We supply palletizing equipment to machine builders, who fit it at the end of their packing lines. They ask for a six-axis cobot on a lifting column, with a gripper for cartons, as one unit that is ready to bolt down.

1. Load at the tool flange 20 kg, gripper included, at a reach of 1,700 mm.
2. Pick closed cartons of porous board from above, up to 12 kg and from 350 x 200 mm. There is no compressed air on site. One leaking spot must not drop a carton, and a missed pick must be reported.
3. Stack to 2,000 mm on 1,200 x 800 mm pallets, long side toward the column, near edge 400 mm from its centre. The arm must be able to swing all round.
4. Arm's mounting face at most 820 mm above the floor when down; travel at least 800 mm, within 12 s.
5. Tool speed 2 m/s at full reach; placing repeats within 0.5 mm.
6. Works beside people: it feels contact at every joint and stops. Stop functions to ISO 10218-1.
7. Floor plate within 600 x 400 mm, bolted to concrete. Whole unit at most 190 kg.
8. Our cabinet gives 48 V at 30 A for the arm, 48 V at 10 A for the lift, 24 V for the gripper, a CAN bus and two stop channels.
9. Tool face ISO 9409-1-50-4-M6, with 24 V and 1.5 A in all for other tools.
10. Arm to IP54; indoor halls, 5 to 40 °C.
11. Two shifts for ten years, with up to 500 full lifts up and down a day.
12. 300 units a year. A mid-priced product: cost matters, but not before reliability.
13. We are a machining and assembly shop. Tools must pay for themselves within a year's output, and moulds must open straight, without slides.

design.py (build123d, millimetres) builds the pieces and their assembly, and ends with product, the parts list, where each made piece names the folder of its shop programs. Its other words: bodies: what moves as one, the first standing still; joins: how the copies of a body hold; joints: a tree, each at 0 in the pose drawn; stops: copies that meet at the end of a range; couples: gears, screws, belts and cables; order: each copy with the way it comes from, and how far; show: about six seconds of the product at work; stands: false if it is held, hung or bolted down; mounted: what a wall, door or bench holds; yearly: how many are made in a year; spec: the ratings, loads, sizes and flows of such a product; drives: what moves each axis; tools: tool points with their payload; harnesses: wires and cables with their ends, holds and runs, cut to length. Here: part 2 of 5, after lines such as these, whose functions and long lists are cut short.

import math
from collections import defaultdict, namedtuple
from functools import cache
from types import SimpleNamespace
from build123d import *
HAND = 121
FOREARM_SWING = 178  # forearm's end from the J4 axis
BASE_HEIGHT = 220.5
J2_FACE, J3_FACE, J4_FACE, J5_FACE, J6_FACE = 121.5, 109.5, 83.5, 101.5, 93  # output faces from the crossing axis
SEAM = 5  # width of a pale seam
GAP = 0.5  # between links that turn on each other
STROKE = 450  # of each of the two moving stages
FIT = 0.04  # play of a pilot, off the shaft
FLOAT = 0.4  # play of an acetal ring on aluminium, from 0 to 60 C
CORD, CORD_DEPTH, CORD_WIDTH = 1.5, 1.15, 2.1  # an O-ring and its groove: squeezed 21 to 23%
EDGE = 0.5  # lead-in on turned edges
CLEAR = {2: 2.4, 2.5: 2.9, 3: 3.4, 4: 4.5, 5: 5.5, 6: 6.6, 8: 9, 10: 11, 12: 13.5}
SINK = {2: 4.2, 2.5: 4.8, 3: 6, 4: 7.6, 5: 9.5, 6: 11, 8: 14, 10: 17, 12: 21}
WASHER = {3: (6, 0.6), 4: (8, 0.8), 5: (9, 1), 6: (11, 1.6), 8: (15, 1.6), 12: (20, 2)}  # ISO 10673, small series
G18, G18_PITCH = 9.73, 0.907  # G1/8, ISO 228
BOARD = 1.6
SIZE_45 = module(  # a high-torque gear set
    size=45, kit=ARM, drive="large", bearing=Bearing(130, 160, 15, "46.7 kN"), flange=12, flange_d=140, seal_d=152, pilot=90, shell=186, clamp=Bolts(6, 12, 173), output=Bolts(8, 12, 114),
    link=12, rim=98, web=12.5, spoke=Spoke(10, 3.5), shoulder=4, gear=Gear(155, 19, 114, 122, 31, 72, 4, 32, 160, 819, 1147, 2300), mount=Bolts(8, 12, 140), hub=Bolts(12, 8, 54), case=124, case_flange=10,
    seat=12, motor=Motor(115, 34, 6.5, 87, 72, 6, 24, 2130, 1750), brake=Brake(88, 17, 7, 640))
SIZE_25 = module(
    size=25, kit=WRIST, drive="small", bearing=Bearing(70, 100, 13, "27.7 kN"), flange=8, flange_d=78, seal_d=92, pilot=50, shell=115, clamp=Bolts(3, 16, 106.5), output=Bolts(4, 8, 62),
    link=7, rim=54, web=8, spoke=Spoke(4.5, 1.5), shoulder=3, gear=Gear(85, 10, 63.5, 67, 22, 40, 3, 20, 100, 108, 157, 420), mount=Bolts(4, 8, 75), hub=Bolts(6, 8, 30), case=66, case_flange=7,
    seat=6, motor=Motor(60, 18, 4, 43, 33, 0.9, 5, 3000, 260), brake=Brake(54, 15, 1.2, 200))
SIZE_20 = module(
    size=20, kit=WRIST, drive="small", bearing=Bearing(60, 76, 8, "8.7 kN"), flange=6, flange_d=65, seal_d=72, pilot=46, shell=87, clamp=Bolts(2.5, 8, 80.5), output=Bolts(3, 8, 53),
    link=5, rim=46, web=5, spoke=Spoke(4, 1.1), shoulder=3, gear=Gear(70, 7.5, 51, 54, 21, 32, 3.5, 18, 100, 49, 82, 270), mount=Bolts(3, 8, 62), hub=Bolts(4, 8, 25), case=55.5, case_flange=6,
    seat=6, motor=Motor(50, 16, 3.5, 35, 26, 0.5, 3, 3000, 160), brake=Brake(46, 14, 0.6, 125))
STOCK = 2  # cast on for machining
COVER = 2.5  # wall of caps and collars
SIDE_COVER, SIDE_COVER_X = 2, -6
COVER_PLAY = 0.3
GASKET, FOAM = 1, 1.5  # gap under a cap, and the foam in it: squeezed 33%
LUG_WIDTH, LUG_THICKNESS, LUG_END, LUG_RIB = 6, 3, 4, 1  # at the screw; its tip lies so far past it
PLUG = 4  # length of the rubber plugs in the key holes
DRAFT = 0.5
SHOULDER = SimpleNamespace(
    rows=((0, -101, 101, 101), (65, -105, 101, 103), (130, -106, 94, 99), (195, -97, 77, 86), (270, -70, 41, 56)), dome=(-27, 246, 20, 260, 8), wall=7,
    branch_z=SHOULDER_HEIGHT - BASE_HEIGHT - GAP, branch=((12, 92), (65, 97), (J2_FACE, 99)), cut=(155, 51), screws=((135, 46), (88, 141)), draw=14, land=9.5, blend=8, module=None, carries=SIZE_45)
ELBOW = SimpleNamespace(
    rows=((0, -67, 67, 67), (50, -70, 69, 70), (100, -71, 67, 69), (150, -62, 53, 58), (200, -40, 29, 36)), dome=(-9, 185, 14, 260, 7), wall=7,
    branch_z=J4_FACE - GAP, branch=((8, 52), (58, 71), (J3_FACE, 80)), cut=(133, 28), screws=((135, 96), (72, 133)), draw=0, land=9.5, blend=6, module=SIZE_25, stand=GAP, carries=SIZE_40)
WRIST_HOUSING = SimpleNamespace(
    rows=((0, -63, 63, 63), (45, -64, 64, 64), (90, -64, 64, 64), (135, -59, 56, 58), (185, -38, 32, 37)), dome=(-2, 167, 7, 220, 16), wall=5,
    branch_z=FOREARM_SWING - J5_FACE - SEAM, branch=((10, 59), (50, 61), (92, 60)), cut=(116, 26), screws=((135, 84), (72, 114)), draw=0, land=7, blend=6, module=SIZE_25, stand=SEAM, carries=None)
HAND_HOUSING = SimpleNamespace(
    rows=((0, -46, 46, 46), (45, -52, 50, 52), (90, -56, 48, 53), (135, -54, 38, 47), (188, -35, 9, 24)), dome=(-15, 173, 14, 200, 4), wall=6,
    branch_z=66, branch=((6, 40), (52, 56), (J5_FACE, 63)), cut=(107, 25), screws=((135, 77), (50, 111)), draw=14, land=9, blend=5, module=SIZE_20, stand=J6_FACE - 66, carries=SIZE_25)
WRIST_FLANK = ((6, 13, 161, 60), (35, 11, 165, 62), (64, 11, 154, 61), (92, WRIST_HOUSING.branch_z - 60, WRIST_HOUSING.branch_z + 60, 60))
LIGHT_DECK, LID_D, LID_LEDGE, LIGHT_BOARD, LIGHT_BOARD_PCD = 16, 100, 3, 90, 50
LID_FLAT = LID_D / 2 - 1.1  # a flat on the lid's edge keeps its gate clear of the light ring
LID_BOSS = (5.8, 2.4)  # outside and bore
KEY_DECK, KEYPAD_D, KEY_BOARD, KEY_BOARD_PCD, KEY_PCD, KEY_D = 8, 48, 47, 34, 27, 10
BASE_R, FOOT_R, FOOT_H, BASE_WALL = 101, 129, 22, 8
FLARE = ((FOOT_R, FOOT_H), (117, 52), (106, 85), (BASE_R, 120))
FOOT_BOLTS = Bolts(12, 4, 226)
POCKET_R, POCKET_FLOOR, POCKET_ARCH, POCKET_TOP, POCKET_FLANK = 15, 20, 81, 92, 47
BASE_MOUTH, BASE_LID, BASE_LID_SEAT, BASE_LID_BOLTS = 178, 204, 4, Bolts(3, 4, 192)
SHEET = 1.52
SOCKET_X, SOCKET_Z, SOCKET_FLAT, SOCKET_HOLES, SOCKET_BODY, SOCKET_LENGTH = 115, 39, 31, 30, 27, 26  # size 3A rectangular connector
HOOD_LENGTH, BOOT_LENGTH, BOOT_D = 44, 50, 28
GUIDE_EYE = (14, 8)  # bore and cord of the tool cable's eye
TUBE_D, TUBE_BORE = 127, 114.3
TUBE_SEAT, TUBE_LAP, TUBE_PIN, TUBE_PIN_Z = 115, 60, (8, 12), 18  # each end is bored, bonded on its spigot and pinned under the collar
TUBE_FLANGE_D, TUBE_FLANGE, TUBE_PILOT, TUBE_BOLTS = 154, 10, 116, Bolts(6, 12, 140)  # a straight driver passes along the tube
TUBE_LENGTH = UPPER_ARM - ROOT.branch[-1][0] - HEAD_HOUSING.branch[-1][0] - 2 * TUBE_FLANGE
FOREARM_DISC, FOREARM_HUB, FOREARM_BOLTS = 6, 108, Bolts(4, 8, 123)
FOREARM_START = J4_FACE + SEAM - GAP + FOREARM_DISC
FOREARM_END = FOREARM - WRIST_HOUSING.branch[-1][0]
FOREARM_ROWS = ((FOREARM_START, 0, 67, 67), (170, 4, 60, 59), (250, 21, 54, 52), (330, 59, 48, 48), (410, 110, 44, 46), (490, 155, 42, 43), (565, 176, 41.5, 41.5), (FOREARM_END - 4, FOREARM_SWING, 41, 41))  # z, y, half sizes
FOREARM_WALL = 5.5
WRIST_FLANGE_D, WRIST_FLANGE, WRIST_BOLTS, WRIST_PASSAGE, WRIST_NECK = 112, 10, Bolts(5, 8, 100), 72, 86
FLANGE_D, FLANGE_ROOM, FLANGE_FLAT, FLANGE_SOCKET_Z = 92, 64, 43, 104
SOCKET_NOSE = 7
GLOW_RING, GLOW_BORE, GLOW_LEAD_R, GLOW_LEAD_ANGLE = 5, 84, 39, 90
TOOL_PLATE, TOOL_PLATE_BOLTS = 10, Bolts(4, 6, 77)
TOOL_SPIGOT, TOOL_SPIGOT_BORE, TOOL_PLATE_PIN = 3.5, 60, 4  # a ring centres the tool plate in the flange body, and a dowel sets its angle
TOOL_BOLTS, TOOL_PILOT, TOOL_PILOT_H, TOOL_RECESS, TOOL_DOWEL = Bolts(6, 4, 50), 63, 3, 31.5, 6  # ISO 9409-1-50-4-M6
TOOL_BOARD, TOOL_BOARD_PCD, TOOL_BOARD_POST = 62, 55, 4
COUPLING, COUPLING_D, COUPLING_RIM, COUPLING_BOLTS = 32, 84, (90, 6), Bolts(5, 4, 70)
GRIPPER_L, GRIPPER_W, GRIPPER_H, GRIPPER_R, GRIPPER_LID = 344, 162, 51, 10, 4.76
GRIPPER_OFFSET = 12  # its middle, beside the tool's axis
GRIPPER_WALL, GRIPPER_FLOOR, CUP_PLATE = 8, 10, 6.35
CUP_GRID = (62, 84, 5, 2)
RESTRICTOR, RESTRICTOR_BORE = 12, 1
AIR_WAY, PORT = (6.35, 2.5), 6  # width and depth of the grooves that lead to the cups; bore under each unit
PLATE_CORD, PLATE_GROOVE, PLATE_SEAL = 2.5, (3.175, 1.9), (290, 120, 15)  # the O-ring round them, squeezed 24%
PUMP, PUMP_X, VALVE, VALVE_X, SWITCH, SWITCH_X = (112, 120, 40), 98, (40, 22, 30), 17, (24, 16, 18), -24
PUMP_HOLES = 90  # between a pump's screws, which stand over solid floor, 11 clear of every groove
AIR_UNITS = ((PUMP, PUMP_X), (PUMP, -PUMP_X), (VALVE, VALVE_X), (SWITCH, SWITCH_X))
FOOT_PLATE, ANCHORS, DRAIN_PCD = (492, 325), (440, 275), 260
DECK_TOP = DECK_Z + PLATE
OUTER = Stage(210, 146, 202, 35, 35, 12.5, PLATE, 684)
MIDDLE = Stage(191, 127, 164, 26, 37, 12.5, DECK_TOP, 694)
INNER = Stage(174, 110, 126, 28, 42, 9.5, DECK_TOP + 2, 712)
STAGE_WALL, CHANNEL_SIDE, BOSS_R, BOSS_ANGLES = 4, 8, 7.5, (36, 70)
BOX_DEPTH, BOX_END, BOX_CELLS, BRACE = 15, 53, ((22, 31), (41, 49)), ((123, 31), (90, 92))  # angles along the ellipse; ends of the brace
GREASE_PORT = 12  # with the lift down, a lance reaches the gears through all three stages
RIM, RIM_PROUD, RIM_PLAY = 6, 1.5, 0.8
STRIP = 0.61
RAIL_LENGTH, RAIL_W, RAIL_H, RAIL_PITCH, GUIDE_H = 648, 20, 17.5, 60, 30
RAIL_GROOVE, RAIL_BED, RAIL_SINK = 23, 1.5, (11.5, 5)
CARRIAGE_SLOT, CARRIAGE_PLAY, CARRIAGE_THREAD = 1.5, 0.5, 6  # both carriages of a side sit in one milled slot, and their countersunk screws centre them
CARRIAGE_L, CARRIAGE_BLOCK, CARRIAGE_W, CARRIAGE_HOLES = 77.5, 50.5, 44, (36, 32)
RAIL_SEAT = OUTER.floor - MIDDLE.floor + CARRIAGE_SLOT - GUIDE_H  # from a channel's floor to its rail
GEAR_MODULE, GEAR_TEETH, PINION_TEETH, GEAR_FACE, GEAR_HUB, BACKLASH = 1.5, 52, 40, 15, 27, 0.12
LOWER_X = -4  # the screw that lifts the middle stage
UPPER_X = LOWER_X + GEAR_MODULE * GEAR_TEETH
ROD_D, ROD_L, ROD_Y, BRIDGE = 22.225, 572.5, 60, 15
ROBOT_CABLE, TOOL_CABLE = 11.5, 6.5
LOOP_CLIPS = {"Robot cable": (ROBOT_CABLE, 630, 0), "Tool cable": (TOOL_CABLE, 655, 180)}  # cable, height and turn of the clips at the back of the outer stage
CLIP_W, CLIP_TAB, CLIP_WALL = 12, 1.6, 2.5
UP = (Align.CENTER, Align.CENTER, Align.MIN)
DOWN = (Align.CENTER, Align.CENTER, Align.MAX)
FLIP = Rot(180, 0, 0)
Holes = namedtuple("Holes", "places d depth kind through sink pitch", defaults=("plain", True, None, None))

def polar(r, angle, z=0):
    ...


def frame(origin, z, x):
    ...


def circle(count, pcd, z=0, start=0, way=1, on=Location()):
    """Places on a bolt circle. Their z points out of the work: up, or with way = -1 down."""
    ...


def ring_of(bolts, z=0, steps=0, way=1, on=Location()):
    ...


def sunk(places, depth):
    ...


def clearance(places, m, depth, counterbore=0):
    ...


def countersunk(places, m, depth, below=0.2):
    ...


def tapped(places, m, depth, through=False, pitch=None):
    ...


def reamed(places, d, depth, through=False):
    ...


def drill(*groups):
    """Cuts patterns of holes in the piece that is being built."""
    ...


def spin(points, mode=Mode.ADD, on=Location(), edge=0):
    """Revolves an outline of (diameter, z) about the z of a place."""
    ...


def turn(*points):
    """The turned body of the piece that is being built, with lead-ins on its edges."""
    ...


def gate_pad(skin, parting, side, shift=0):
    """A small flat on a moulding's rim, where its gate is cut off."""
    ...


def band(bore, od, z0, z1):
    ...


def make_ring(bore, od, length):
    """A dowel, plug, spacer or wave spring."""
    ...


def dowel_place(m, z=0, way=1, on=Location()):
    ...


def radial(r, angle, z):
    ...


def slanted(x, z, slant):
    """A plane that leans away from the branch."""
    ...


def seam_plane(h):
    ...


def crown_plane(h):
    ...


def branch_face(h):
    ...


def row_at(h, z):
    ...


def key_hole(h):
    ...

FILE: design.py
def plug_places(h):
    """Mouths of the holes through which a straight driver brings the branch's lower screws; the upper ones go in over the seam."""
    places, inset = [], SIDE_COVER + COVER_PLAY
    for _, y, z in (p.position for p in ring_of(h.carries.output, on=branch_face(h)) if p.position.Z < h.branch_z + 1):
        x0, x1, half = row_at(h, z)
        side = (abs(y) + key_hole(h) / 2) / (half - inset)
        places.append(frame(((x0 + x1) / 2 - ((x1 - x0) / 2 - inset) * math.sqrt(1 - side ** 2) + GAP, y, z), (-1, 0, 0), (0, 0, 1)))
    return places


def make_key_hole_plug(h):
    return make_ring(0, 1.12 * key_hole(h), PLUG)


def skin_place(h, angle, z):
    """The place on a barrel's skin at that angle and height; its x is the way that the cap comes off."""
    x0, x1, half = row_at(h, z)
    c, s, _ = polar(1, angle)
    draw, out = slanted(0, 0, h.draw).z_dir, Vector(c, s, 0)
    return frame(((x0 + x1) / 2 + (x1 - x0) / 2 * c, half * s, z), out - draw * out.dot(draw), draw)


def cap_screw_places(h):
    return [skin_place(h, side * angle, z) for angle, z in h.screws for side in (1, -1)]


def cover_screw_holes(places, depth):
    return Holes([place * Rot(0, 0, 90) for place in places], 2.6, depth, "countersunk", sink=(4.7, 0))


@cache
def barrel(rows, inset=0):
    with BuildPart() as body:
        for z, x0, x1, half in rows:
            with BuildSketch(Plane(((x0 + x1) / 2, 0, z), x_dir=(-1, 0, 0), z_dir=(0, 0, 1))):
                Circle(1)
                scale(by=((x1 - x0) / 2 - inset, half - inset, 1))
        loft()
    return body.part


def domed(h, inset=0):
    """A barrel closed by its slanted dome."""
    crown, (radius, edge) = crown_plane(h), h.dome[3:]
    with BuildPart() as body:
        add(barrel(h.rows, inset))
        with BuildSketch(Plane(crown.origin, x_dir=-crown.x_dir, z_dir=crown.y_dir)):
            with BuildLine():
                arc = CenterArc((0, -radius), radius - inset, 0, 90)
                Polyline(arc @ 1, (0, -2 * radius), (radius - inset, -2 * radius), arc @ 0)
            make_face()
        revolve(axis=Axis(crown.origin, crown.z_dir), mode=Mode.INTERSECT)
        rim = [e for e in body.faces().filter_by(GeomType.SPHERE).edges() if e.geom_type == GeomType.BSPLINE]
        fillet(rim, edge - inset)
    return body.part


def branch(h, inset=0, short=0):
    with BuildPart() as body:
        if h is WRIST_HOUSING:
            with Locations(frame((0, 0, 0), (1, 0, 0), (0, 0, 1))):
                add(barrel(WRIST_FLANK, inset))
        else:
            with BuildSketch(Plane((0, 0, h.branch_z), x_dir=(1, 0, 0), z_dir=(0, 1, 0))):
                with BuildLine():
                    arc = ThreePointArc(*[(x, r - inset) for x, r in h.branch])
                    Polyline(arc @ 1, (h.branch[-1][0], 0), (h.branch[0][0], 0), arc @ 0)
                make_face()
            revolve(axis=Axis((0, 0, h.branch_z), (1, 0, 0)))
        if short:
            split(bisect_by=Plane.YZ.offset(h.branch[-1][0] - short), keep=Keep.BOTTOM)
    return body.part


@cache
def wrist_skin(inset=0):
    """The wrist's domed barrel and its branch as one body; the cap's seam runs through both."""
    h = WRIST_HOUSING
    parts = domed(h, inset), branch(h, inset)
    with BuildPart() as body:
        add(parts[0])
        add(parts[1])
        fillet(new_edges(*parts, combined=body.part), h.blend + inset)
    return body.part


def seam_body(h, inset=0):
    """What the cap's seam cuts through."""
    return wrist_skin(inset) if h is WRIST_HOUSING else barrel(h.rows, inset)


def branch_sizes(h):
    """The bore and the cast thickness of a branch's flange."""
    if h.carries:
        return h.carries.pilot, h.carries.link + STOCK
    return (WRIST_PASSAGE, 13) if h is WRIST_HOUSING else (TUBE_PILOT, 16)


def seat_depths(h):
    """From the mouth: the end of the shell's bore, and both faces of the module's seat."""
    m = h.module
    return m.cup_z + 2 + 0.44 * (m.shell - m.gear.od) - h.stand, m.seat_z - h.stand, m.seat_z + m.seat - h.stand


def seat_metal(h, od):
    """Outlines of what is cast in round a module: a land for its shell, and a web for its seat."""
    m, (shell_end, front, back) = h.module, seat_depths(h)
    bore, land, length = m.case + 1 - 2 * STOCK, m.shell - 2 * STOCK, shell_end + 1.5
    web = [(bore, front - STOCK), (m.gear.od, front - STOCK), (od, front - STOCK - 3), (od, back + STOCK + 3), (m.gear.od, back + STOCK), (bore, back + STOCK)]
    if shell_end < 0:
        return [web, band(m.gear.od - 2 * STOCK, od, -1, front)]
    return [web, [(land, -1), (od, -1), (od, length + (od - land) / 2), (land, length)]]


def washer_seat(bolts):
    """Diameter to which a casting is faced under a ring of screws."""
    return bolts.pcd + WASHER[bolts.m][0] + 1.5


def seat_cut(h):
    """Outline of what is bored away for a module."""
    m, (shell_end, front, back) = h.module, seat_depths(h)
    gear, heads = m.gear.od + (0.1 if shell_end < 0 else 2), washer_seat(m.mount)
    mouth = [(m.shell + 2 * EDGE + 2, -1), (m.shell, EDGE), (m.shell, shell_end), (gear, shell_end)] if shell_end > 0 else [(gear + 2 * EDGE + 2, -1), (gear, EDGE)]
    return [(0, -1), *mouth, (gear, front), (m.case + 1, front), (m.case + 1, back), (heads, back), (heads, back + 6), (0, back + 6)]


def flange_cut(bore, thickness, heads=0):
    """Outline of a flange's bore, and of the face behind it for the screw heads."""
    behind = [(heads, -thickness), (heads, -thickness - 6), (0, -thickness - 6)] if heads else [(0, -thickness)]
    return [(0, 1), (bore + 2 * EDGE + 2, 1), (bore, -EDGE), (bore, -thickness), *behind]


def output_seat(m, on):
    """Bores and drills a flange for a module's output."""
    spin(flange_cut(m.pilot, m.link, washer_seat(m.output)), Mode.SUBTRACT, on)
    drill(clearance(ring_of(m.output, on=on), m.output.m, m.link), reamed(dowel_place(m, on=on), m.kit.dowel, m.link, True))


def side_zone(x):
    with BuildPart() as zone:
        with Locations((x, 0, -5)):
            Box(100, 200, 250, align=(Align.MAX, Align.CENTER, Align.MIN))
    return zone.part


def housing_body(h, stock=0):
    """The outside of a casting, as far as the cap's seam."""
    with BuildPart() as body:
        add(seam_body(h))
        if h is not WRIST_HOUSING:
            add(branch(h))
            neck = body.faces().filter_by(lambda face: face.geom_type in (GeomType.TORUS, GeomType.REVOLUTION))
            fillet(neck.edges().filter_by(GeomType.BSPLINE), h.blend)
        if h in (ELBOW, HAND_HOUSING):  # set back under the side cover
            with BuildPart(mode=Mode.SUBTRACT):
                add(side_zone(SIDE_COVER_X))
                add(barrel(h.rows, SIDE_COVER + COVER_PLAY), mode=Mode.SUBTRACT)
        split(bisect_by=seam_plane(h).offset(stock), keep=Keep.BOTTOM)
    return body.part


def housing_room(h):
    """What the core leaves hollow."""
    bore, flange = branch_sizes(h)
    with BuildPart() as room:
        add(seam_body(h, h.wall))
        if h is WRIST_HOUSING:
            split(bisect_by=Plane(branch_face(h)).offset(-flange), keep=Keep.BOTTOM)
        else:
            add(branch(h, h.wall, flange))
        spin(band(0, bore - 2 * STOCK, -flange - 1, 1), on=branch_face(h))
        metal = seat_metal(h, 2 * h.rows[0][3] + 4) if h.module else [band(SIZE_45.pilot - 2 * STOCK, 2 * FOOT_R, -1, SIZE_45.link + STOCK)]
        for outline in metal:
            spin(outline, Mode.SUBTRACT)
        if h is ELBOW:  # room to put the branch's screws in
            add(split(branch(h, h.wall + 1, flange + 1), Plane.YZ.offset(h.module.shell / 2 + 3), mode=Mode.PRIVATE))
        if h in (ELBOW, HAND_HOUSING):  # bosses for the plugs
            for place in plug_places(h):
                spin(band(0, key_hole(h) + 4, -PLUG - 1, 20), Mode.SUBTRACT, place)
        with Locations(*[place * Pos(10, 0, 2) for place in cap_screw_places(h)]):
            Box(36, 12, h.land + 2, align=DOWN, mode=Mode.SUBTRACT)
    return room.part


def make_housing(h):
    face, (bore, flange) = branch_face(h), branch_sizes(h)
    with BuildPart() as housing:
        add(housing_body(h))
        places = cap_screw_places(h)
        if h in (ELBOW, HAND_HOUSING):  # the first pair is sunk in the side cover
            drill(Holes(places[:2], 2.6, h.land + 1), cover_screw_holes(places[2:], h.land + 1))
        else:
            drill(cover_screw_holes(places, h.land + 1))
        add(housing_room(h), mode=Mode.SUBTRACT)
        if h.module:
            spin(seat_cut(h), Mode.SUBTRACT)
            drill(clearance(ring_of(h.module.mount, seat_depths(h)[1], 0.5, -1), h.module.mount.m, h.module.seat))
        else:
            output_seat(SIZE_45, FLIP)
        if h.carries:
            output_seat(h.carries, face)
        else:
            bolts = WRIST_BOLTS if h is WRIST_HOUSING else TUBE_BOLTS
            spin(flange_cut(bore, flange + 1), Mode.SUBTRACT, face)
            drill(tapped(ring_of(bolts, 0, 0.5, on=face), bolts.m, flange, True), reamed(circle(2, bolts.pcd, 0, 90, on=face), 5, 6))
        if h in (ELBOW, HAND_HOUSING):  # ways for the branch's screws, under the side cover and on through the module's seat
            outside = min(row[1] for row in h.rows) - 1
            drill(Holes([place * Pos(0, 0, place.position.X - outside) for place in plug_places(h)], key_hole(h), h.rows[0][3] + 3 - outside, "flat"))
        if h is HAND_HOUSING:  # for the glow ring's leads
            drill(Holes(circle(1, 2 * GLOW_LEAD_R, 0, GLOW_LEAD_ANGLE, -1), 3.4, seat_depths(h)[2] + 5))
    return housing.part


def deck_plane(h):
    """Where a board lies on top of the shoulder's or the hand's cap."""
    return crown_plane(h).offset(-LIGHT_DECK if h is SHOULDER else -KEY_DECK)


def deck_screw_places(h, z=0):
    return circle(2, LIGHT_BOARD_PCD if h is SHOULDER else KEY_BOARD_PCD, z, 90, on=deck_plane(h).location)


def cap_skin(h, inset=0):
    """The outside of a cap as a solid or, inset by its wall, its hollow."""
    with BuildPart() as skin:
        if h is SHOULDER:
            add(barrel(h.rows, inset))
            split(bisect_by=deck_plane(h).offset(-inset), keep=Keep.BOTTOM)
        else:
            add(wrist_skin(inset) if h is WRIST_HOUSING else domed(h, inset))
        if h is HAND_HOUSING:
            spin([(0, -inset), (KEYPAD_D + 2 * inset, -inset), (KEYPAD_D + 2 * inset + 0.4, KEY_DECK + 1), (0, KEY_DECK + 1)], Mode.SUBTRACT, deck_plane(h).location)
        if inset and h is HAND_HOUSING:
            for place in deck_screw_places(h):
                spin([(0, 0), (7.5, 0), (4.6, -6.5), (0, -6.5)], Mode.SUBTRACT, place)
    return skin.part


def seam_outline(h, inset):
    """A housing's section at the cap's seam, laid flat."""
    plane, count = seam_plane(h), 96 if h is WRIST_HOUSING else 24
    rim = section(seam_body(h, inset), plane, mode=Mode.PRIVATE).face().outer_wire()
    with BuildSketch() as outline:
        with BuildLine():
            Spline([tuple(plane.to_local_coords(rim @ (k / count)))[:2] for k in range(count)], periodic=True)
        make_face()
    return outline.sketch


def lug_faces(h):
    return sunk(cap_screw_places(h), h.land + COVER_PLAY)


def drafted_bar(sections):
    """A bar along x through sections of x, width, least z and greatest z."""
    with BuildPart() as bar:
        for x, width, z0, z1 in sections:
            with BuildSketch(Plane.YZ.offset(x)):
                with Locations((0, (z0 + z1) / 2)):
                    Rectangle(width, z1 - z0)
        loft(ruled=True)
    return bar.part


def cap_lug(h, face):
    """A lug and its rib, long enough to run out in the cap's wall. The rib begins at the rim."""
    reach, slope = 140, math.tan(math.radians(DRAFT))
    with BuildPart() as lug:
        with Locations(face):
            add(drafted_bar([(x, LUG_RIB + 2 * slope * x, -1, 20) for x in (0, reach)]))
        split(bisect_by=seam_plane(h).offset(GASKET))
        with Locations(face):
            add(drafted_bar([(x, LUG_WIDTH + 2 * slope * x, -LUG_THICKNESS - slope * x, slope * x) for x in (-LUG_END, reach)]))
    return lug.part


def cap_lugs(h):
    return [cap_lug(h, face) for face in lug_faces(h)]


def make_cap(h):
    skin, parting = cap_skin(h), seam_plane(h).offset(GASKET)
    with BuildPart() as cap:
        add(skin)
        add(cap_skin(h, COVER), mode=Mode.SUBTRACT)
        split(bisect_by=parting)
        with BuildPart():
            add(cap_lugs(h))
            add(cap_skin(h, COVER / 2), mode=Mode.INTERSECT)
        gate_pad(skin, parting, (0, 1, 0))
        drill(Holes(sunk(lug_faces(h), -0.1), 1.75, LUG_THICKNESS + 0.2))
        if h in (SHOULDER, HAND_HOUSING):
            drill(Holes(deck_screw_places(h), *((3.2, COVER) if h is SHOULDER else (1.75, 7))), Holes([deck_plane(h).location], 16, COVER))
    return cap.part


def make_gasket(h):
    outer, inner = seam_outline(h, 0.5), seam_outline(h, h.wall)
    with BuildPart() as gasket:
        with BuildSketch():
            add(outer)
            add(inner, mode=Mode.SUBTRACT)
        extrude(amount=FOAM, dir=(0, 0, 1))
    return gasket.part


def light_ring_skin(inset=0):
    """The light ring's outside as a solid or, inset by its wall, its hollow; z is square to the shoulder's crown."""
    ledge = -LIGHT_DECK / 2
    with BuildPart() as skin:
        add(crown_plane(SHOULDER).to_local_coords(domed(SHOULDER, inset)))
        split(bisect_by=Plane.XY.offset(-LIGHT_DECK))
        spin([(0, 1), (LID_D + 2 * inset + 0.4, 1), (LID_D + 2 * inset, ledge - inset), (0, ledge - inset)], Mode.SUBTRACT)
        if inset:
            spin([(0, ledge), (LID_D - 2 * LID_LEDGE, ledge), (LID_D - 2 * LID_LEDGE + 0.2, ledge - inset), (0, ledge - inset)])
    return skin.part


def make_light_ring():
    with BuildPart() as ring:
        add(light_ring_skin())
        add(light_ring_skin(COVER), mode=Mode.SUBTRACT)
        gate_pad(light_ring_skin(), Plane.XY.offset(-LIGHT_DECK), (0, 1, 0))
    return ring.part


def make_lid_gasket():
    with BuildPart() as gasket:
        spin(band(LID_D - 2 * LID_LEDGE - 1, LID_D - 2 * COVER_PLAY, 0, FOAM))
    return gasket.part


LID_RIM = Plane.XY.offset(GASKET - LIGHT_DECK / 2)


def lid_skin(inset=0):
    """The shoulder lid's outside as a solid or, inset by its wall, its hollow."""
    radius, d, z = SHOULDER.dome[3], LID_D - 2 * COVER_PLAY, LID_RIM.origin.Z
    with BuildPart() as skin:
        spin([(0, z), (d, z), (d - 0.3, 1), (0, 1)])
        split(bisect_by=Plane(Pos(LID_FLAT, 0, z) * Rot(0, 90 - DRAFT, 0)), keep=Keep.BOTTOM)
        with Locations((0, 0, -radius)):
            Sphere(radius - inset, mode=Mode.INTERSECT)
    return skin.part


def lid_bosses():
    """Cored for thread-forming screws."""
    (od, bore), length = LID_BOSS, LIGHT_DECK - BOARD - COVER
    with BuildPart() as bosses:
        for foot in circle(2, LIGHT_BOARD_PCD, BOARD - LIGHT_DECK, 90):
            spin([(bore, 0), (od, 0), (od + 0.25, length), (0, length), (0, length - 1), (bore - 0.2, length - 1)], on=foot)
    return bosses.part


def make_shoulder_lid():
    """Two screws from inside the cap draw its bosses onto the light board."""
    with BuildPart() as lid:
        add(lid_skin())
        add(lid_skin(COVER), mode=Mode.SUBTRACT)
        add(lid_bosses())
        gate_pad(Cylinder(LID_FLAT, 2 * LIGHT_DECK, mode=Mode.PRIVATE), LID_RIM, (1, 0, 0))
    return lid.part


def side_skin(h, inset=0):
    with BuildPart() as skin:
        add(barrel(h.rows, inset))
        split(bisect_by=seam_plane(h), keep=Keep.BOTTOM)
        split(bisect_by=slanted(0, 0, -DRAFT))
        split(bisect_by=Plane.YZ.offset(SIDE_COVER_X), keep=Keep.BOTTOM)
    return skin.part


def make_side_cover(h):
    with BuildPart() as cover:
        add(side_skin(h))
        add(barrel(h.rows, SIDE_COVER), mode=Mode.SUBTRACT)
        gate_pad(side_skin(h), Plane((SIDE_COVER_X, 0, 0), z_dir=(-1, 0, 0)), (0, 1, 0))
        drill(cover_screw_holes(cap_screw_places(h)[:2], SIDE_COVER + 1))
    return cover.part


def key_spots():
    return [(0, 0, 0), *[polar(KEY_PCD / 2, 45 + 90 * k) for k in range(4)]]


def make_keypad():
    """A silicone cap with five keys; pins under them press the switches. Its rim is squeezed into the cap's recess."""
    height = KEY_DECK - BOARD - 1.4
    with BuildPart() as pad:
        spin([(0, height), (KEYPAD_D + 0.2, height), (KEYPAD_D + 0.8, 0), (KEYPAD_D - 4, 0), (KEYPAD_D - 4.4, height - 1.5), (0, height - 1.5)])
        for key in key_spots():
            spin([(0, 2.3), (3, 2.3), (3.4, height - 1), (KEY_D, height - 1), (KEY_D - 0.4, height + 0.8), (KEY_D - 2, height + 1.4), (0, height + 1.4)], on=Pos(key))
    return pad.part


# ================================================================ base
BASE = SimpleNamespace(module=SIZE_45, stand=GAP)
BASE_TOP = Pos(0, 0, BASE_HEIGHT) * FLIP
BASE_SOCKET = frame((SOCKET_X, 0, SOCKET_Z), (1, 0, 0), (0, 1, 0))
GUIDE_PLACE = BASE_SOCKET * Pos(0, 0, SOCKET_LENGTH + HOOD_LENGTH + 18)
EYE_PLACE = frame((0, -(BOOT_D + GUIDE_EYE[0]) / 2 - GUIDE_EYE[1] - GAP, 0), (1, 0, -2), (0, -1, 0))
EARTH = BASE_TOP * Pos(SIZE_45.mount.pcd / 2, 0, seat_depths(BASE)[2])  # a ring lug lies under this screw, on the bare back of J1's seat


def flared(inset=0):
    with BuildPart() as body:
        with BuildSketch(Plane.XZ):
            with BuildLine():
                flare = Spline(*[(r - inset, z) for r, z in FLARE], tangents=((-0.4, 1), (0, 1)))
                Polyline(flare @ 1, (BASE_R - inset, BASE_HEIGHT), (0, BASE_HEIGHT), (0, 0), (FOOT_R - inset, 0), flare @ 0)
            make_face()
        revolve(axis=Axis.Z)
    return body.part


def bolt_pockets(grown=0):
    """Four V-shaped pockets with round roots and arched tops."""
    radius, reach = POCKET_R + grown, 50
    tip = FOOT_BOLTS.pcd / 2 - radius / math.sin(math.radians(POCKET_FLANK))
    half = reach * math.tan(math.radians(POCKET_FLANK))
    with BuildPart() as pocket:
        with BuildSketch(Plane.XY.offset(POCKET_FLOOR - grown)) as vee:
            Polygon((tip, 0), (tip + reach, -half), (tip + reach, half), align=None)
            fillet(vee.vertices().sort_by(Axis.X)[0], radius)
        extrude(amount=POCKET_ARCH - POCKET_FLOOR + grown)
        flank = split(pocket.faces().sort_by(Axis.Z)[-1], Plane.ZX, mode=Mode.PRIVATE)
        revolve(flank, Axis((0, 0, POCKET_ARCH), (1, 0, 0)), 180)
    return [pocket.part.rotate(Axis.Z, 45 + 90 * k) for k in range(FOOT_BOLTS.count)]


def base_body():
    with BuildPart() as body:
        add(flared())
        add(bolt_pockets(), mode=Mode.SUBTRACT)
    return body.part


def base_room():
    with BuildPart() as room:
        add(flared(BASE_WALL))
        add(bolt_pockets(BASE_WALL), mode=Mode.SUBTRACT)
        split(bisect_by=Plane.YZ.offset(SOCKET_X - BASE_WALL), keep=Keep.BOTTOM)
        spin(band(BASE_MOUTH - 2 * STOCK, 2 * FOOT_R, -1, POCKET_FLOOR - 2), Mode.SUBTRACT)
        for outline in seat_metal(BASE, 2 * BASE_R):
            spin(outline, Mode.SUBTRACT, BASE_TOP)
        spin(band(SIZE_45.shell - 2 * STOCK, 2 * BASE_R, -1, seat_depths(BASE)[1]), Mode.SUBTRACT, BASE_TOP)  # the land runs on to the web, which feeds it as it freezes
    return room.part


def make_base():
    with BuildPart() as base:
        add(base_body())
        add(base_room(), mode=Mode.SUBTRACT)
        spin(seat_cut(BASE), Mode.SUBTRACT, BASE_TOP)
        spin([(0, -1), (BASE_LID, -1), (BASE_LID, BASE_LID_SEAT), (BASE_MOUTH, BASE_LID_SEAT), (BASE_MOUTH, POCKET_FLOOR), (0, POCKET_FLOOR)], Mode.SUBTRACT)
        with Locations(BASE_SOCKET):
            Box(FOOT_R, SOCKET_FLAT, 20, align=UP, mode=Mode.SUBTRACT)
        drill(Holes(ring_of(FOOT_BOLTS, POCKET_TOP + 12, 0.5), 19, POCKET_TOP + 13 - POCKET_FLOOR, "flat"), clearance(ring_of(FOOT_BOLTS, 0, 0.5, -1), FOOT_BOLTS.m, POCKET_FLOOR),
              tapped(ring_of(BASE_LID_BOLTS, BASE_LID_SEAT, 0.5, -1), BASE_LID_BOLTS.m, 8), reamed(circle(2, FOOT_BOLTS.pcd, 0, 0, -1), 8, 10),
              clearance(ring_of(SIZE_45.mount, seat_depths(BASE)[1], 0.5, -1, BASE_TOP), SIZE_45.mount.m, SIZE_45.seat),
              tapped([EARTH], 4, SIZE_45.seat, True), Holes([BASE_SOCKET], 22, BASE_WALL + 2), tapped(circle(2, SOCKET_HOLES, on=BASE_SOCKET), 3, BASE_WALL, True))
    return base.part


def make_base_lid():
    with BuildPart() as lid:
        Cylinder(BASE_LID / 2 - 1, SHEET, align=UP)
        drill(clearance(ring_of(BASE_LID_BOLTS, SHEET, 0.5), BASE_LID_BOLTS.m, SHEET))
    return lid.part


def make_base_socket():
    with BuildPart() as socket:
        with BuildSketch():
            RectangleRounded(SOCKET_HOLES + 10, SOCKET_BODY + 1, 6)
        extrude(amount=3)
        with BuildSketch():
            RectangleRounded(SOCKET_BODY, SOCKET_BODY, 4)
        extrude(amount=SOCKET_LENGTH)
        with BuildSketch(Plane.XY.offset(SOCKET_LENGTH - 7)):  # locking lever
            RectangleRounded(SOCKET_BODY + 4, SOCKET_BODY + 8, 4)
        extrude(amount=6)
        with Locations((0, 0, SOCKET_LENGTH)):
            Box(21, 21, 12, align=DOWN, mode=Mode.SUBTRACT)
        drill(clearance(circle(2, SOCKET_HOLES, SOCKET_LENGTH), 3, SOCKET_LENGTH, SOCKET_LENGTH - 3))
    return socket.part


def make_base_plug():
    with BuildPart() as hood:
        with BuildSketch():
            RectangleRounded(SOCKET_BODY, SOCKET_BODY, 5)
        extrude(amount=HOOD_LENGTH)
        chamfer(hood.edges().group_by(Axis.Z)[-1], 2)
        Box(21, 21, 11, align=DOWN)
    return hood.part


def make_plug_boot():
    with BuildPart() as boot:
        Cylinder(BOOT_D / 2, BOOT_LENGTH, align=UP)
        fillet(boot.edges().filter_by(GeomType.CIRCLE), 6)
    return boot.part


def make_cable_guide():
    """A collar for the plug's boot, with a rounded eye under it through which the tool cable slides."""
    bore, cord = GUIDE_EYE
    with BuildPart() as guide:
        spin(band(BOOT_D, BOOT_D + 6, -STRAP_W / 2, STRAP_W / 2), edge=EDGE)
        with Locations(EYE_PLACE):
            Torus((bore + cord) / 2, cord / 2)
    return guide.part


# ================================================================ upper arm, forearm, flange
def collar_places(r, z=TUBE_FLANGE / 2):
    """A screw on each side of both splits."""
    beside = math.degrees(7 / r)
    return [radial(r, angle, z) for angle in (beside, 180 - beside, 180 + beside, -beside)]


def tube_pin_places(d, z):
    return [radial(d / 2, angle, z) for angle in range(0, 360, 90)]


def make_arm_tube():
    """The pin holes of both ends are reamed in one jig, which sets J3 parallel to J2."""
    near, far, ledge = TUBE_LAP + 2, TUBE_LENGTH - TUBE_LAP - 2, (TUBE_SEAT - TUBE_BORE) / 2
    with BuildPart() as tube:
        turn((TUBE_SEAT, 0), (TUBE_D, 0), (TUBE_D, TUBE_LENGTH), (TUBE_SEAT, TUBE_LENGTH), (TUBE_SEAT, far), (TUBE_BORE, far - ledge), (TUBE_BORE, near + ledge), (TUBE_SEAT, near))
        drill(reamed(tube_pin_places(TUBE_D, TUBE_PIN_Z) + tube_pin_places(TUBE_D, TUBE_LENGTH - TUBE_PIN_Z), TUBE_PIN[0], (TUBE_D - TUBE_SEAT) / 2 + 1, True))
    return tube.part


def make_tube_end():
    """A dowel and a diamond pin place it; its pilot only leads it in."""
    spigot, bore, pilot = TUBE_SEAT - 0.1, TUBE_D - 2 * TUBE_PIN[1], TUBE_PILOT - 0.2
    with BuildPart() as end:
        turn((bore, -3), (pilot, -3), (pilot, 0), (TUBE_FLANGE_D, 0), (TUBE_FLANGE_D, TUBE_FLANGE), (spigot, TUBE_FLANGE), (spigot, TUBE_FLANGE + TUBE_LAP), (bore, TUBE_FLANGE + TUBE_LAP))
        drill(clearance(ring_of(TUBE_BOLTS, 0, 0.5, -1), TUBE_BOLTS.m, TUBE_FLANGE), reamed(circle(2, TUBE_BOLTS.pcd, 0, 90, -1), 5, TUBE_FLANGE, True),
              tapped(collar_places(TUBE_FLANGE_D / 2), 3, 8), reamed(tube_pin_places(spigot, TUBE_FLANGE + TUBE_PIN_Z), TUBE_PIN[0], (spigot - bore) / 2 + 1, True))
    return end.part


def collar_skin(outline, flange_d=0):
    """Half of a collar's outside as a solid or, with the diameter that it sits on, of its hollow."""
    (foot, _), (waist, middle), (tip, length) = outline
    with BuildPart() as skin:
        with BuildSketch(Plane.XZ):
            with BuildLine():
                if flange_d:
                    Polyline((0, length), (tip - 2.2, length), (waist - COVER, middle), (flange_d / 2, TUBE_FLANGE + 1), (flange_d / 2, 0), (0, 0), close=True)
                else:
                    ThreePointArc(*outline)
                    Polyline((tip, length), (0, length), (0, 0), (foot, 0))
            make_face()
        revolve(axis=Axis.Z, revolution_arc=180)
        split(bisect_by=Plane.ZX.offset(COVER_PLAY / 2))
        split(bisect_by=Plane(Rot(DRAFT, 0, 0)))
        split(bisect_by=Plane(Pos(0, 0, length) * Rot(-DRAFT, 0, 0)), keep=Keep.BOTTOM)
    return skin.part


def make_collar_half(outline, flange_d):
    with BuildPart() as half:
        add(collar_skin(outline))
        add(collar_skin(outline, flange_d), mode=Mode.SUBTRACT)
        gate_pad(collar_skin(outline), Plane.ZX.offset(COVER_PLAY / 2), (1, 0, 0), -2.5)
        wall = outline[0][0] - flange_d / 2
        drill(countersunk(sunk(collar_places(flange_d / 2)[:2], 0.6 - wall), 3, wall))
    return half.part


def make_forearm_flange():
    """Between J4's output and the forearm; z is the module's."""
    m, back, front = SIZE_25, GAP - SEAM, GAP - SEAM - FOREARM_DISC
    od, heads = 2 * FOREARM_ROWS[0][2], m.output.pcd + 12
    with BuildPart() as flange:
        turn((m.pilot, 0), (FOREARM_HUB, 0), (FOREARM_HUB, back), (od, back), (od, front), (heads, front), (heads, -m.link), (m.pilot, -m.link))
        drill(clearance(ring_of(m.output), m.output.m, m.link), reamed(dowel_place(m), m.kit.dowel, m.link, True),
              clearance(ring_of(FOREARM_BOLTS, back, 0.5), FOREARM_BOLTS.m, FOREARM_DISC), reamed(circle(2, FOREARM_BOLTS.pcd - 3, back), 5, FOREARM_DISC, True))
    return flange.part


def make_forearm_ring():
    with BuildPart() as ring:
        turn(*band(FOREARM_HUB + FLOAT, 2 * FOREARM_ROWS[0][2], GAP - SEAM, 0))
        drill(Holes(ring_of(FOREARM_BOLTS, 0, 0.5), SINK[FOREARM_BOLTS.m], SEAM - GAP))
    return ring.part

@cache
def forearm_skin(inset=0):
    with BuildPart() as body:
        for z, y, across, deep in FOREARM_ROWS:
            with BuildSketch(Plane((0, y, z), x_dir=(0, 1, 0), z_dir=(0, 0, 1))):
                Circle(1)
                scale(by=(deep - inset, across - inset, 1))
        loft()
    return body.part


FOREARM_TIP = frame((0, FOREARM_SWING, FOREARM_END), (0, 0, -1), (0, 1, 0))


def forearm_body():
    with BuildPart() as body:
        add(forearm_skin())
        spin([(0, 0), (WRIST_FLANGE_D, 0), (WRIST_FLANGE_D, WRIST_FLANGE), (WRIST_NECK, WRIST_FLANGE), (WRIST_NECK, WRIST_FLANGE + 2.7), (0, WRIST_FLANGE + 2.7)], on=FOREARM_TIP)
    return body.part


def forearm_room():
    with BuildPart() as room:
        add(forearm_skin(FOREARM_WALL))
        spin([(FOREARM_HUB, FOREARM_START - 1), (140, FOREARM_START - 1), (140, FOREARM_START + 46), (FOREARM_HUB, FOREARM_START + 14)], Mode.SUBTRACT)
        spin(band(0, WRIST_PASSAGE - 4, -1, 8), on=FOREARM_TIP)
    return room.part


def make_forearm():
    with BuildPart() as forearm:
        add(forearm_body())
        add(forearm_room(), mode=Mode.SUBTRACT)
        drill(tapped(ring_of(FOREARM_BOLTS, FOREARM_START, 0.5, -1), FOREARM_BOLTS.m, 11), reamed(circle(2, FOREARM_BOLTS.pcd - 3, FOREARM_START, 0, -1), 5, 6),
              clearance(ring_of(WRIST_BOLTS, 0, 0.5, -1, FOREARM_TIP), WRIST_BOLTS.m, WRIST_FLANGE),
              reamed(circle(2, WRIST_BOLTS.pcd, 0, 90, -1, FOREARM_TIP), 5, 6.5), tapped([FOREARM_TIP * p for p in collar_places(WRIST_FLANGE_D / 2)], 3, 8))
    return forearm.part


def tool_sockets():
    return [radial(FLANGE_FLAT, angle, FLANGE_SOCKET_Z) for angle in (90, 270)]


def tool_plate_pin(way=1):
    return circle(1, TOOL_PLATE_BOLTS.pcd, HAND - TOOL_PLATE, 180 / TOOL_PLATE_BOLTS.count, way)


def make_flange_body():
    """z runs from the wrist's centre to the tool."""
    m, top, skirt = SIZE_20, HAND - TOOL_PLATE, HAND_HOUSING.branch_z + GLOW_RING + GAP
    on, floor = Pos(0, 0, J6_FACE) * FLIP, J6_FACE + SIZE_20.link
    with BuildPart() as body:
        turn((m.shell + 1, skirt), (FLANGE_D, skirt), (FLANGE_D, top), (FLANGE_ROOM, top), (FLANGE_ROOM, floor), (m.pilot, floor), (m.pilot, J6_FACE), (m.shell + 1, J6_FACE))
        with Locations(*tool_sockets()):
            Box(16, 40, 5, align=UP, mode=Mode.SUBTRACT)
        drill(clearance(ring_of(m.output, -m.link, 0, -1, on), m.output.m, m.link), reamed(dowel_place(m, -m.link, -1, on), m.kit.dowel, m.link, True),
              tapped(ring_of(TOOL_PLATE_BOLTS, top), TOOL_PLATE_BOLTS.m, 11), tapped(circle(2, TOOL_BOARD_PCD, floor, 22.5), 2, m.link, True),
              reamed(tool_plate_pin(), TOOL_PLATE_PIN, 7), tapped(tool_sockets(), 8, FLANGE_FLAT - FLANGE_ROOM / 2 + 0.5, True, 1))
    return body.part


def make_tool_plate():
    back, rim, pilot, plug = HAND - TOOL_PLATE, HAND - TOOL_PILOT_H, TOOL_PILOT - 0.02, FLANGE_ROOM - 2 * FIT  # spigot and bore both grow in anodising
    with BuildPart() as plate:  # ISO 9409-1-50-4-M6
        turn((0, back - TOOL_SPIGOT), (plug, back - TOOL_SPIGOT), (plug, back), (FLANGE_D, back), (FLANGE_D, rim), (pilot, rim), (pilot, HAND), (TOOL_RECESS, HAND), (TOOL_RECESS, HAND - 6), (0, HAND - 6))
        spin(band(0, TOOL_SPIGOT_BORE, back - TOOL_SPIGOT, back - 1), Mode.SUBTRACT)
        with Locations(*tool_sockets()):
            Box(40, 40, 5, align=UP, mode=Mode.SUBTRACT)
        drill(clearance(ring_of(TOOL_PLATE_BOLTS, rim), TOOL_PLATE_BOLTS.m, rim - back, 4.2), tapped(ring_of(TOOL_BOLTS, HAND, 0.5), TOOL_BOLTS.m, TOOL_PLATE + 1, True),
              reamed(circle(1, TOOL_BOLTS.pcd, HAND), TOOL_DOWEL, 6), reamed(tool_plate_pin(-1), TOOL_PLATE_PIN, 3.5))
    return plate.part


def make_round_socket(m):
    """An M8 or M12 panel socket."""
    with BuildPart() as socket:
        with BuildSketch():
            RegularPolygon(m / 2 + 1.5, 6, major_radius=False)
        extrude(amount=2.5)
        spin([(0, -6), (m, -6), (m, 0), (m + 1.5, 0), (m + 1.5, SOCKET_NOSE), (m - 1, SOCKET_NOSE), (m - 1, 4), (0, 4)])
    return socket.part


def make_dust_cap():
    with BuildPart() as cap:
        spin([(0, -2.5), (7.3, -2.5), (7.3, 0), (11, 0), (11, 3), (0, 3)], edge=EDGE)
    return cap.part


def make_glow_ring():
    with BuildPart() as ring:
        spin(band(GLOW_BORE, FLANGE_D + 1, -GLOW_RING, 0), edge=0.6)
        with Locations((GLOW_BORE / 2 - 1.5, 0, 0)):  # its leads start from this tab, which covers their hole
            Box(8, 6, 1, align=DOWN)
    return ring.part


STRAP_W, STRAP_T = 22, 2
TUBE_STRAPS = ((255, -52), (660, -135))  # height on the link, and angle of the cable's holder
FOREARM_STRAPS = ((112, 160), (556, -42))
HOLDER_SLANTS = (55, 5, 15, 30)
HOLDER_EYE = 7  # the cable's centre over the strap


def make_tube_strap():
    with BuildPart() as strap:
        spin(band(TUBE_D, TUBE_D + 2 * STRAP_T, -STRAP_W / 2, STRAP_W / 2))
    return strap.part


def make_forearm_strap(z):
    with BuildPart() as strap:
        with Locations((0, 0, z)):
            Box(500, 500, STRAP_W)
        add(forearm_skin(-STRAP_T), mode=Mode.INTERSECT)
        add(forearm_skin(), mode=Mode.SUBTRACT)
    return strap.part


def holder_on_forearm(z, angle):
    centre = Vector(0, min(FOREARM_ROWS, key=lambda row: abs(row[0] - z))[1], z)
    point, normal = max(forearm_skin(-STRAP_T).find_intersection_points(Axis(centre, polar(1, angle))), key=lambda hit: hit[0].dot(Vector(polar(1, angle))))
    return frame(point, normal, Vector(0, 0, 1) - normal * normal.Z)


def make_cable_holder():
    """The strap's buckle, with an eye for the cable along x."""
    with BuildPart() as holder:
        with BuildSketch():
            RectangleRounded(16, 24, 5)
        extrude(amount=2)
        with BuildSketch(Plane.YZ):
            with Locations((0, HOLDER_EYE)):
                Circle(TOOL_CABLE / 2 + 2.5)
                Circle(TOOL_CABLE / 2, mode=Mode.SUBTRACT)
        extrude(amount=4, both=True)
    return holder.part


# ================================================================ gripper; z runs from the tool face to the cups
BODY_Z = COUPLING + GRIPPER_LID
FLOOR_Z = BODY_Z + GRIPPER_H - GRIPPER_FLOOR
CUPS_Z = BODY_Z + GRIPPER_H
EXHAUST = frame((-PUMP_X, GRIPPER_W / 2, 16), (0, 1, 0), (1, 0, 0))
STATUS_LAMP = frame((0, -GRIPPER_W / 2, 12), (0, -1, 0), (1, 0, 0))
GRIPPER_SOCKET = frame((-10, GRIPPER_W / 2, 16), (0, 1, 0), (1, 0, 0))


def rim_places(z, way=1):
    x, y = (GRIPPER_L - GRIPPER_WALL) / 2, (GRIPPER_W - GRIPPER_WALL) / 2
    spots = [(k * (x - 21), side * y) for k in (-1, 0, 1) for side in (1, -1)] + [(side * x, side * 25) for side in (1, -1)]
    return [Pos(*spot, z) * (FLIP if way < 0 else Location()) for spot in spots]


def unit_holes(size):
    return PUMP_HOLES if size is PUMP else size[1] + 10


def unit_places(size, x, z):
    """The two screws of the pump, the valve or the switch."""
    return circle(2, unit_holes(size), z, 90, -1, Pos(x, 0, 0))


def make_coupling():
    recess = TOOL_PILOT + 0.1  # slides over the pilot of ISO 9409-1-50-4-M6
    with BuildPart() as coupling:
        turn((recess, 0.5 - TOOL_PILOT_H), (COUPLING_RIM[0], 0.5 - TOOL_PILOT_H), COUPLING_RIM, (COUPLING_D, COUPLING_RIM[1]), (COUPLING_D, COUPLING), (32, COUPLING), (32, 0), (recess, 0))
        drill(clearance(ring_of(TOOL_BOLTS, COUPLING, 0.5), TOOL_BOLTS.m, COUPLING, COUPLING - 11), tapped(ring_of(COUPLING_BOLTS, COUPLING), COUPLING_BOLTS.m, 13),
              reamed(circle(1, TOOL_BOLTS.pcd, 0, 0, -1), TOOL_DOWEL, 7))
    return coupling.part


def make_gripper_lid():
    with BuildPart() as lid:
        with BuildSketch():
            RectangleRounded(GRIPPER_L + 4, GRIPPER_W + 4, GRIPPER_R + 2)
        extrude(amount=GRIPPER_LID)
        drill(clearance(rim_places(GRIPPER_LID), 4, GRIPPER_LID), clearance(ring_of(COUPLING_BOLTS, GRIPPER_LID, on=Pos(0, GRIPPER_OFFSET, 0)), COUPLING_BOLTS.m, GRIPPER_LID))
    return lid.part


def air_ways():
    """Ends of the grooves in the body's underside: a spine under the ports, and a branch to each pair of cups."""
    pitch, span, count, _ = CUP_GRID
    xs = [pitch * (k - (count - 1) / 2) for k in range(count)]
    return [((xs[0], 0), (xs[-1], 0)), *[((x, -span / 2), (x, span / 2)) for x in xs]]


def plate_seal_outline(grown=0):
    length, width, radius = PLATE_SEAL
    with BuildSketch() as outline:
        RectangleRounded(length + 2 * grown, width + 2 * grown, radius + grown)
    return outline.sketch


def make_gripper_body():
    floor = GRIPPER_H - GRIPPER_FLOOR
    with BuildPart() as body:
        with BuildSketch():
            RectangleRounded(GRIPPER_L, GRIPPER_W, GRIPPER_R)
        extrude(amount=GRIPPER_H)
        with BuildSketch():
            RectangleRounded(GRIPPER_L - 2 * GRIPPER_WALL, GRIPPER_W - 2 * GRIPPER_WALL, GRIPPER_R + 1)
        extrude(amount=floor, mode=Mode.SUBTRACT)
        with BuildSketch(Plane.XY.offset(GRIPPER_H)):
            for start, end in air_ways():
                SlotCenterPoint((Vector(start) + Vector(end)) / 2, end, AIR_WAY[0])
        extrude(amount=-AIR_WAY[1], mode=Mode.SUBTRACT)
        with BuildSketch(Plane.XY.offset(GRIPPER_H)):
            add(plate_seal_outline(PLATE_GROOVE[0] / 2))
            add(plate_seal_outline(-PLATE_GROOVE[0] / 2), mode=Mode.SUBTRACT)
        extrude(amount=-PLATE_GROOVE[1], mode=Mode.SUBTRACT)
        drill(tapped(rim_places(0, -1), 4, 9), tapped(rim_places(GRIPPER_H), 4, 9),
              tapped([place for size, x in AIR_UNITS for place in unit_places(size, x, floor)], 4, 6.1),  # blind, so that they let no air in
              Holes([Pos(x, 0, floor) * FLIP for _, x in AIR_UNITS], PORT, GRIPPER_FLOOR - 1, sink=(PORT + 1 + 2 * CORD, CORD_DEPTH)),
              tapped([STATUS_LAMP, EXHAUST], 8, GRIPPER_WALL, True, 1), tapped([GRIPPER_SOCKET], 12, GRIPPER_WALL, True, 1))
    return body.part


def make_silencer():
    with BuildPart() as silencer:
        with BuildSketch():
            RegularPolygon(7, 6, major_radius=False)
        extrude(amount=4)
        spin([(0, -6), (8, -6), (8, 0), (11, 0), (11, 5), (7, 6.5), (0, 6.5)])
        spin(band(0, 5, -6, 3), Mode.SUBTRACT)
    return silencer.part


def make_status_lamp():
    with BuildPart() as lamp:
        spin([(0, -12), (8, -12), (8, 0), (10, 0), (10, 0.8), (6, 1.8), (0, 1.8)])
    return lamp.part


def make_plate_o_ring():
    path = plate_seal_outline().wire()
    with BuildPart() as ring:
        with BuildSketch(Plane(path @ 0, z_dir=path % 0)):
            Circle(PLATE_CORD / 2)
        sweep(path=path)
    return ring.part


def cup_places(z):
    return [Pos(0, 0, z) * place for place in GridLocations(*CUP_GRID).local_locations]


def make_cup_plate():
    with BuildPart() as plate:
        with BuildSketch():
            RectangleRounded(GRIPPER_L, GRIPPER_W, GRIPPER_R)
        extrude(amount=CUP_PLATE)
        drill(clearance(rim_places(CUP_PLATE), 4, CUP_PLATE), tapped(cup_places(CUP_PLATE), G18, CUP_PLATE, True, G18_PITCH))
    return plate.part


def make_flow_restrictor():
    """G1/8 at both ends."""
    with BuildPart() as restrictor:
        with BuildSketch():
            RegularPolygon(7, 6, major_radius=False)
        extrude(amount=RESTRICTOR)
        Cylinder(G18 / 2, 6, align=DOWN)
        spin(band(0, 5, -6, 2.5), Mode.SUBTRACT)
        spin(band(0, G18, RESTRICTOR - 7.5, RESTRICTOR), Mode.SUBTRACT)
        Hole(RESTRICTOR_BORE / 2)
    return restrictor.part


def make_cup_fitting():
    with BuildPart() as fitting:
        with BuildSketch():
            RegularPolygon(7, 6, major_radius=False)
        extrude(amount=5)
        spin([(0, -6), (G18, -6), (G18, 0), (8, 0), (8, 12), (0, 12)])
        Hole(2)
    return fitting.part


def make_suction_cup():
    outside = [(12.8, 5), (12.8, 12), (50, 21), (50, 23), (30, 30), (53, 40)]
    with BuildPart() as cup:
        spin(outside + [(d - 4.8, z) for d, z in reversed(outside)])
    return cup.part


def make_air_unit(size):
    """The pump, the release valve or the vacuum switch, with its port in its foot."""
    with BuildPart() as unit:
        Box(*size, align=UP)
        fillet(unit.edges().filter_by(Axis.X).group_by(Axis.Z)[-1], min(size) / 3)
        Box(16, unit_holes(size) + 10, 3, align=UP)
        Hole(3, 10)
        drill(clearance(circle(2, unit_holes(size), size[2], 90), 4, size[2], size[2] - 3))
    return unit.part


# ================================================================ lift column
def stage_outline(s, grown=0, floor=None, channel=True):
    """An ellipse with a channel at each end."""
    floor = s.floor + grown if floor is None else floor
    with BuildSketch() as outline:
        Ellipse(s.a + grown, s.b + grown)
        if channel:
            with PolarLocations(0, 2):
                Polygon((floor, grown - s.floor_half), (s.a + 5, grown - s.mouth_half), (s.a + 5, s.mouth_half - grown), (floor, s.floor_half - grown), align=None, mode=Mode.SUBTRACT)
            fillet(outline.vertices(), 0.6 if s is OUTER else 4)
    return outline.sketch


def on_ellipse(s, inset, angle):
    x, y, _ = polar(1, angle)
    return (s.a - inset) * x, (s.b - inset) * y


def boss_places(s, z, way=1):
    spots = [on_ellipse(s, BOSS_R + 0.5, angle) for angle in BOSS_ANGLES]
    return [Pos(i * round(x), j * round(y), z) * (FLIP if way < 0 else Location()) for x, y in spots for i in (1, -1) for j in (1, -1)]


def guide_places(x, z):
    """On both ends of the ellipse: x runs upward and z toward the column's middle."""
    return [frame((side * x, 0, z), (-side, 0, 0), (0, 0, 1)) for side in (1, -1)]


def rail_places(s):
    return guide_places(s.floor - RAIL_SEAT, s.top - RAIL_LENGTH / 2)


def carriage_heights(s):
    """As far apart as the stroke lets them be on their rails."""
    top, half = (OUTER if s is MIDDLE else MIDDLE).top, math.ceil(CARRIAGE_L / 2)
    return top - RAIL_LENGTH + half, top - STROKE - half - 1


def carriage_places(s):
    return [place for z in carriage_heights(s) for place in guide_places(s.floor - CARRIAGE_SLOT + GUIDE_H, z)]


def rail_holes(z=0):
    return [place * Pos(0, 0, z) * FLIP for place in GridLocations(RAIL_PITCH, 1, RAIL_LENGTH // RAIL_PITCH + 1, 1).local_locations]


def carriage_holes(z=GUIDE_H):
    return [place * Pos(0, 0, z) for place in GridLocations(*CARRIAGE_HOLES, 2, 2).local_locations]


def rail_screws(s):
    return [rail * hole for rail in rail_places(s) for hole in rail_holes(-RAIL_SEAT)]


def carriage_screws(s):
    return [block * hole for block in carriage_places(s) for hole in carriage_holes(GUIDE_H - CARRIAGE_SLOT + s.channel_wall)]


def carriage_sink(s):
    return 1.2 if s is INNER else 0.2


def grease_port(s):
    x = (LOWER_X + UPPER_X) / 2
    return frame((x, round(s.b * math.sqrt(1 - (x / s.a) ** 2)) + 1, DECK_TOP + GEAR_HUB - GEAR_FACE / 2), (0, 1, 0), (1, 0, 0))


def clip_place(z, turn):
    """On the outer stage's skin, over a boss."""
    x, y = on_ellipse(OUTER, 0, BOSS_ANGLES[1])
    return frame((x, y, z), (x / OUTER.a ** 2, y / OUTER.b ** 2, 0), (0, 0, 1)) * Rot(0, 0, turn)


def clip_eye(d):
    return 0, d / 2 + CLIP_WALL + CLIP_W / 2, d / 2 + CLIP_WALL


def make_loop_clip(d):
    _, side, height = clip_eye(d)
    with BuildPart() as clip:
        with BuildSketch(Plane.YZ):
            with Locations((-CLIP_W / 2, 0)):
                Rectangle(side + CLIP_W / 2, CLIP_TAB, align=Align.MIN)
            with Locations((side, height)):
                Circle(height)
                Circle(d / 2, mode=Mode.SUBTRACT)
        extrude(amount=CLIP_W / 2, both=True)
        Hole(CLEAR[5] / 2)
    return clip.part


def stage_section(s):
    back = s.floor - s.channel_wall
    with BuildSketch() as quarter:  # of what is hollow
        Ellipse(s.a - STAGE_WALL, s.b - STAGE_WALL)
        if s is INNER:
            SlotCenterPoint((Vector(BRACE[0]) + Vector(BRACE[1])) / 2, BRACE[1], STAGE_WALL, mode=Mode.SUBTRACT)
        else:
            Rectangle(2 * on_ellipse(s, BOX_DEPTH / 2, BOX_END)[0], 2 * s.b, mode=Mode.INTERSECT)
            Ellipse(s.a - BOX_DEPTH, s.b - BOX_DEPTH)
        Polygon((back, 0), (s.a + 5, 0), (s.a + 5, s.mouth_half + CHANNEL_SIDE), (back, s.floor_half + CHANNEL_SIDE / 2), align=None, mode=Mode.SUBTRACT)
        with Locations(*boss_places(s, 0)):
            Circle(BOSS_R, mode=Mode.SUBTRACT)
        Rectangle(s.a, s.b, align=Align.MIN, mode=Mode.INTERSECT)
        fillet([corner for corner in quarter.vertices() if min(corner.X, corner.Y) > 1], 0.8)
        for start, end in BOX_CELLS * (s is not INNER):
            with BuildLine(mode=Mode.PRIVATE):
                middle = ThreePointArc(*[on_ellipse(s, BOX_DEPTH / 2, angle) for angle in (start, (start + end) / 2, end)])
            SlotArc(middle.edge(), BOX_DEPTH - 2 * STAGE_WALL)
    with BuildSketch() as room:
        add(quarter.sketch)
        mirror(about=Plane.XZ)
        mirror(about=Plane.YZ)
        if s is not INNER:
            Rectangle(2 * (s.floor - RAIL_SEAT + RAIL_BED), RAIL_GROOVE)
    with BuildSketch() as wall:
        add(stage_outline(s))
        add(room.sketch, mode=Mode.SUBTRACT)
    return wall.sketch


def carriage_slot(s):
    """Seen from outside, with x along the stage. It runs out at the stage's lower end."""
    start, end = s.bottom - 30, carriage_heights(s)[1] + CARRIAGE_BLOCK / 2 + 11
    with BuildSketch() as slot:
        with Locations(((start + end) / 2, 0)):
            RectangleRounded(end - start, CARRIAGE_W + CARRIAGE_PLAY, 10)
    return slot.sketch


def make_stage(s):
    with BuildPart() as stage:
        with BuildSketch(Plane.XY.offset(s.bottom)):
            add(stage_section(s))
        extrude(amount=s.top - s.bottom)
        if s is not INNER:
            drill(tapped(boss_places(s, s.bottom, -1), 8 if s is OUTER else 6, 22), tapped(boss_places(s, s.top), 4, 10), Holes(rail_screws(s), CLEAR[6], RAIL_SEAT - RAIL_BED, sink=RAIL_SINK))
        else:
            drill(tapped(boss_places(s, s.top), 8, 22))
        if s is not OUTER:
            with BuildSketch(*guide_places(s.floor, 0)):
                add(carriage_slot(s))
            extrude(amount=CARRIAGE_SLOT, mode=Mode.SUBTRACT)
            drill(countersunk(carriage_screws(s), 5, s.channel_wall - CARRIAGE_SLOT, carriage_sink(s)))
        else:
            drill(tapped([clip_place(z, turn) for _, z, turn in LOOP_CLIPS.values()], 5, 10))
        drill(Holes([grease_port(s)], GREASE_PORT, STAGE_WALL + 3))
    return stage.part


def make_rail_bed():
    with BuildPart() as bed:
        Box(RAIL_LENGTH, RAIL_GROOVE, 2 * RAIL_BED)
        Box(RAIL_LENGTH, RAIL_W, RAIL_BED, align=UP, mode=Mode.SUBTRACT)
        with Locations(*rail_holes()):
            Hole(CLEAR[6] / 2)
    return bed.part


def make_grease_plug():
    return make_ring(0, 1.12 * GREASE_PORT, STAGE_WALL + 2)


def make_rim(s, inside):
    with BuildPart() as rim:
        with BuildSketch():
            add(stage_outline(s, RIM_PROUD, s.floor + RIM_PLAY - 0.2, s is not OUTER))
            add(stage_outline(inside, RIM_PLAY, inside.floor + 2 * RIM_PLAY), mode=Mode.SUBTRACT)
        extrude(amount=RIM)
        drill(countersunk(boss_places(s, RIM), 4, RIM))
    return rim.part


def strip_size(s):
    """Length and width of the strip that covers a stage's rail screws."""
    return (s.top - s.bottom, 2 * s.floor_half - 2) if s is OUTER else (s.top - carriage_heights(s)[1] - 40, 2 * s.floor_half - 8)


def make_cover_strip(s):
    with BuildPart() as strip:
        with BuildSketch():
            RectangleRounded(*strip_size(s), 1)
        extrude(amount=SHEET if s is OUTER else STRIP)
    return strip.part


def rod_places(x, z, way=1):
    return circle(2, 2 * ROD_Y, z, 90, way, Pos(x, 0, 0))


CABLE_GROOVE = (11.113, 11)  # width and depth
CLAMP_Y = (OUTER.b + FOOT_PLATE[1] / 2) / 2
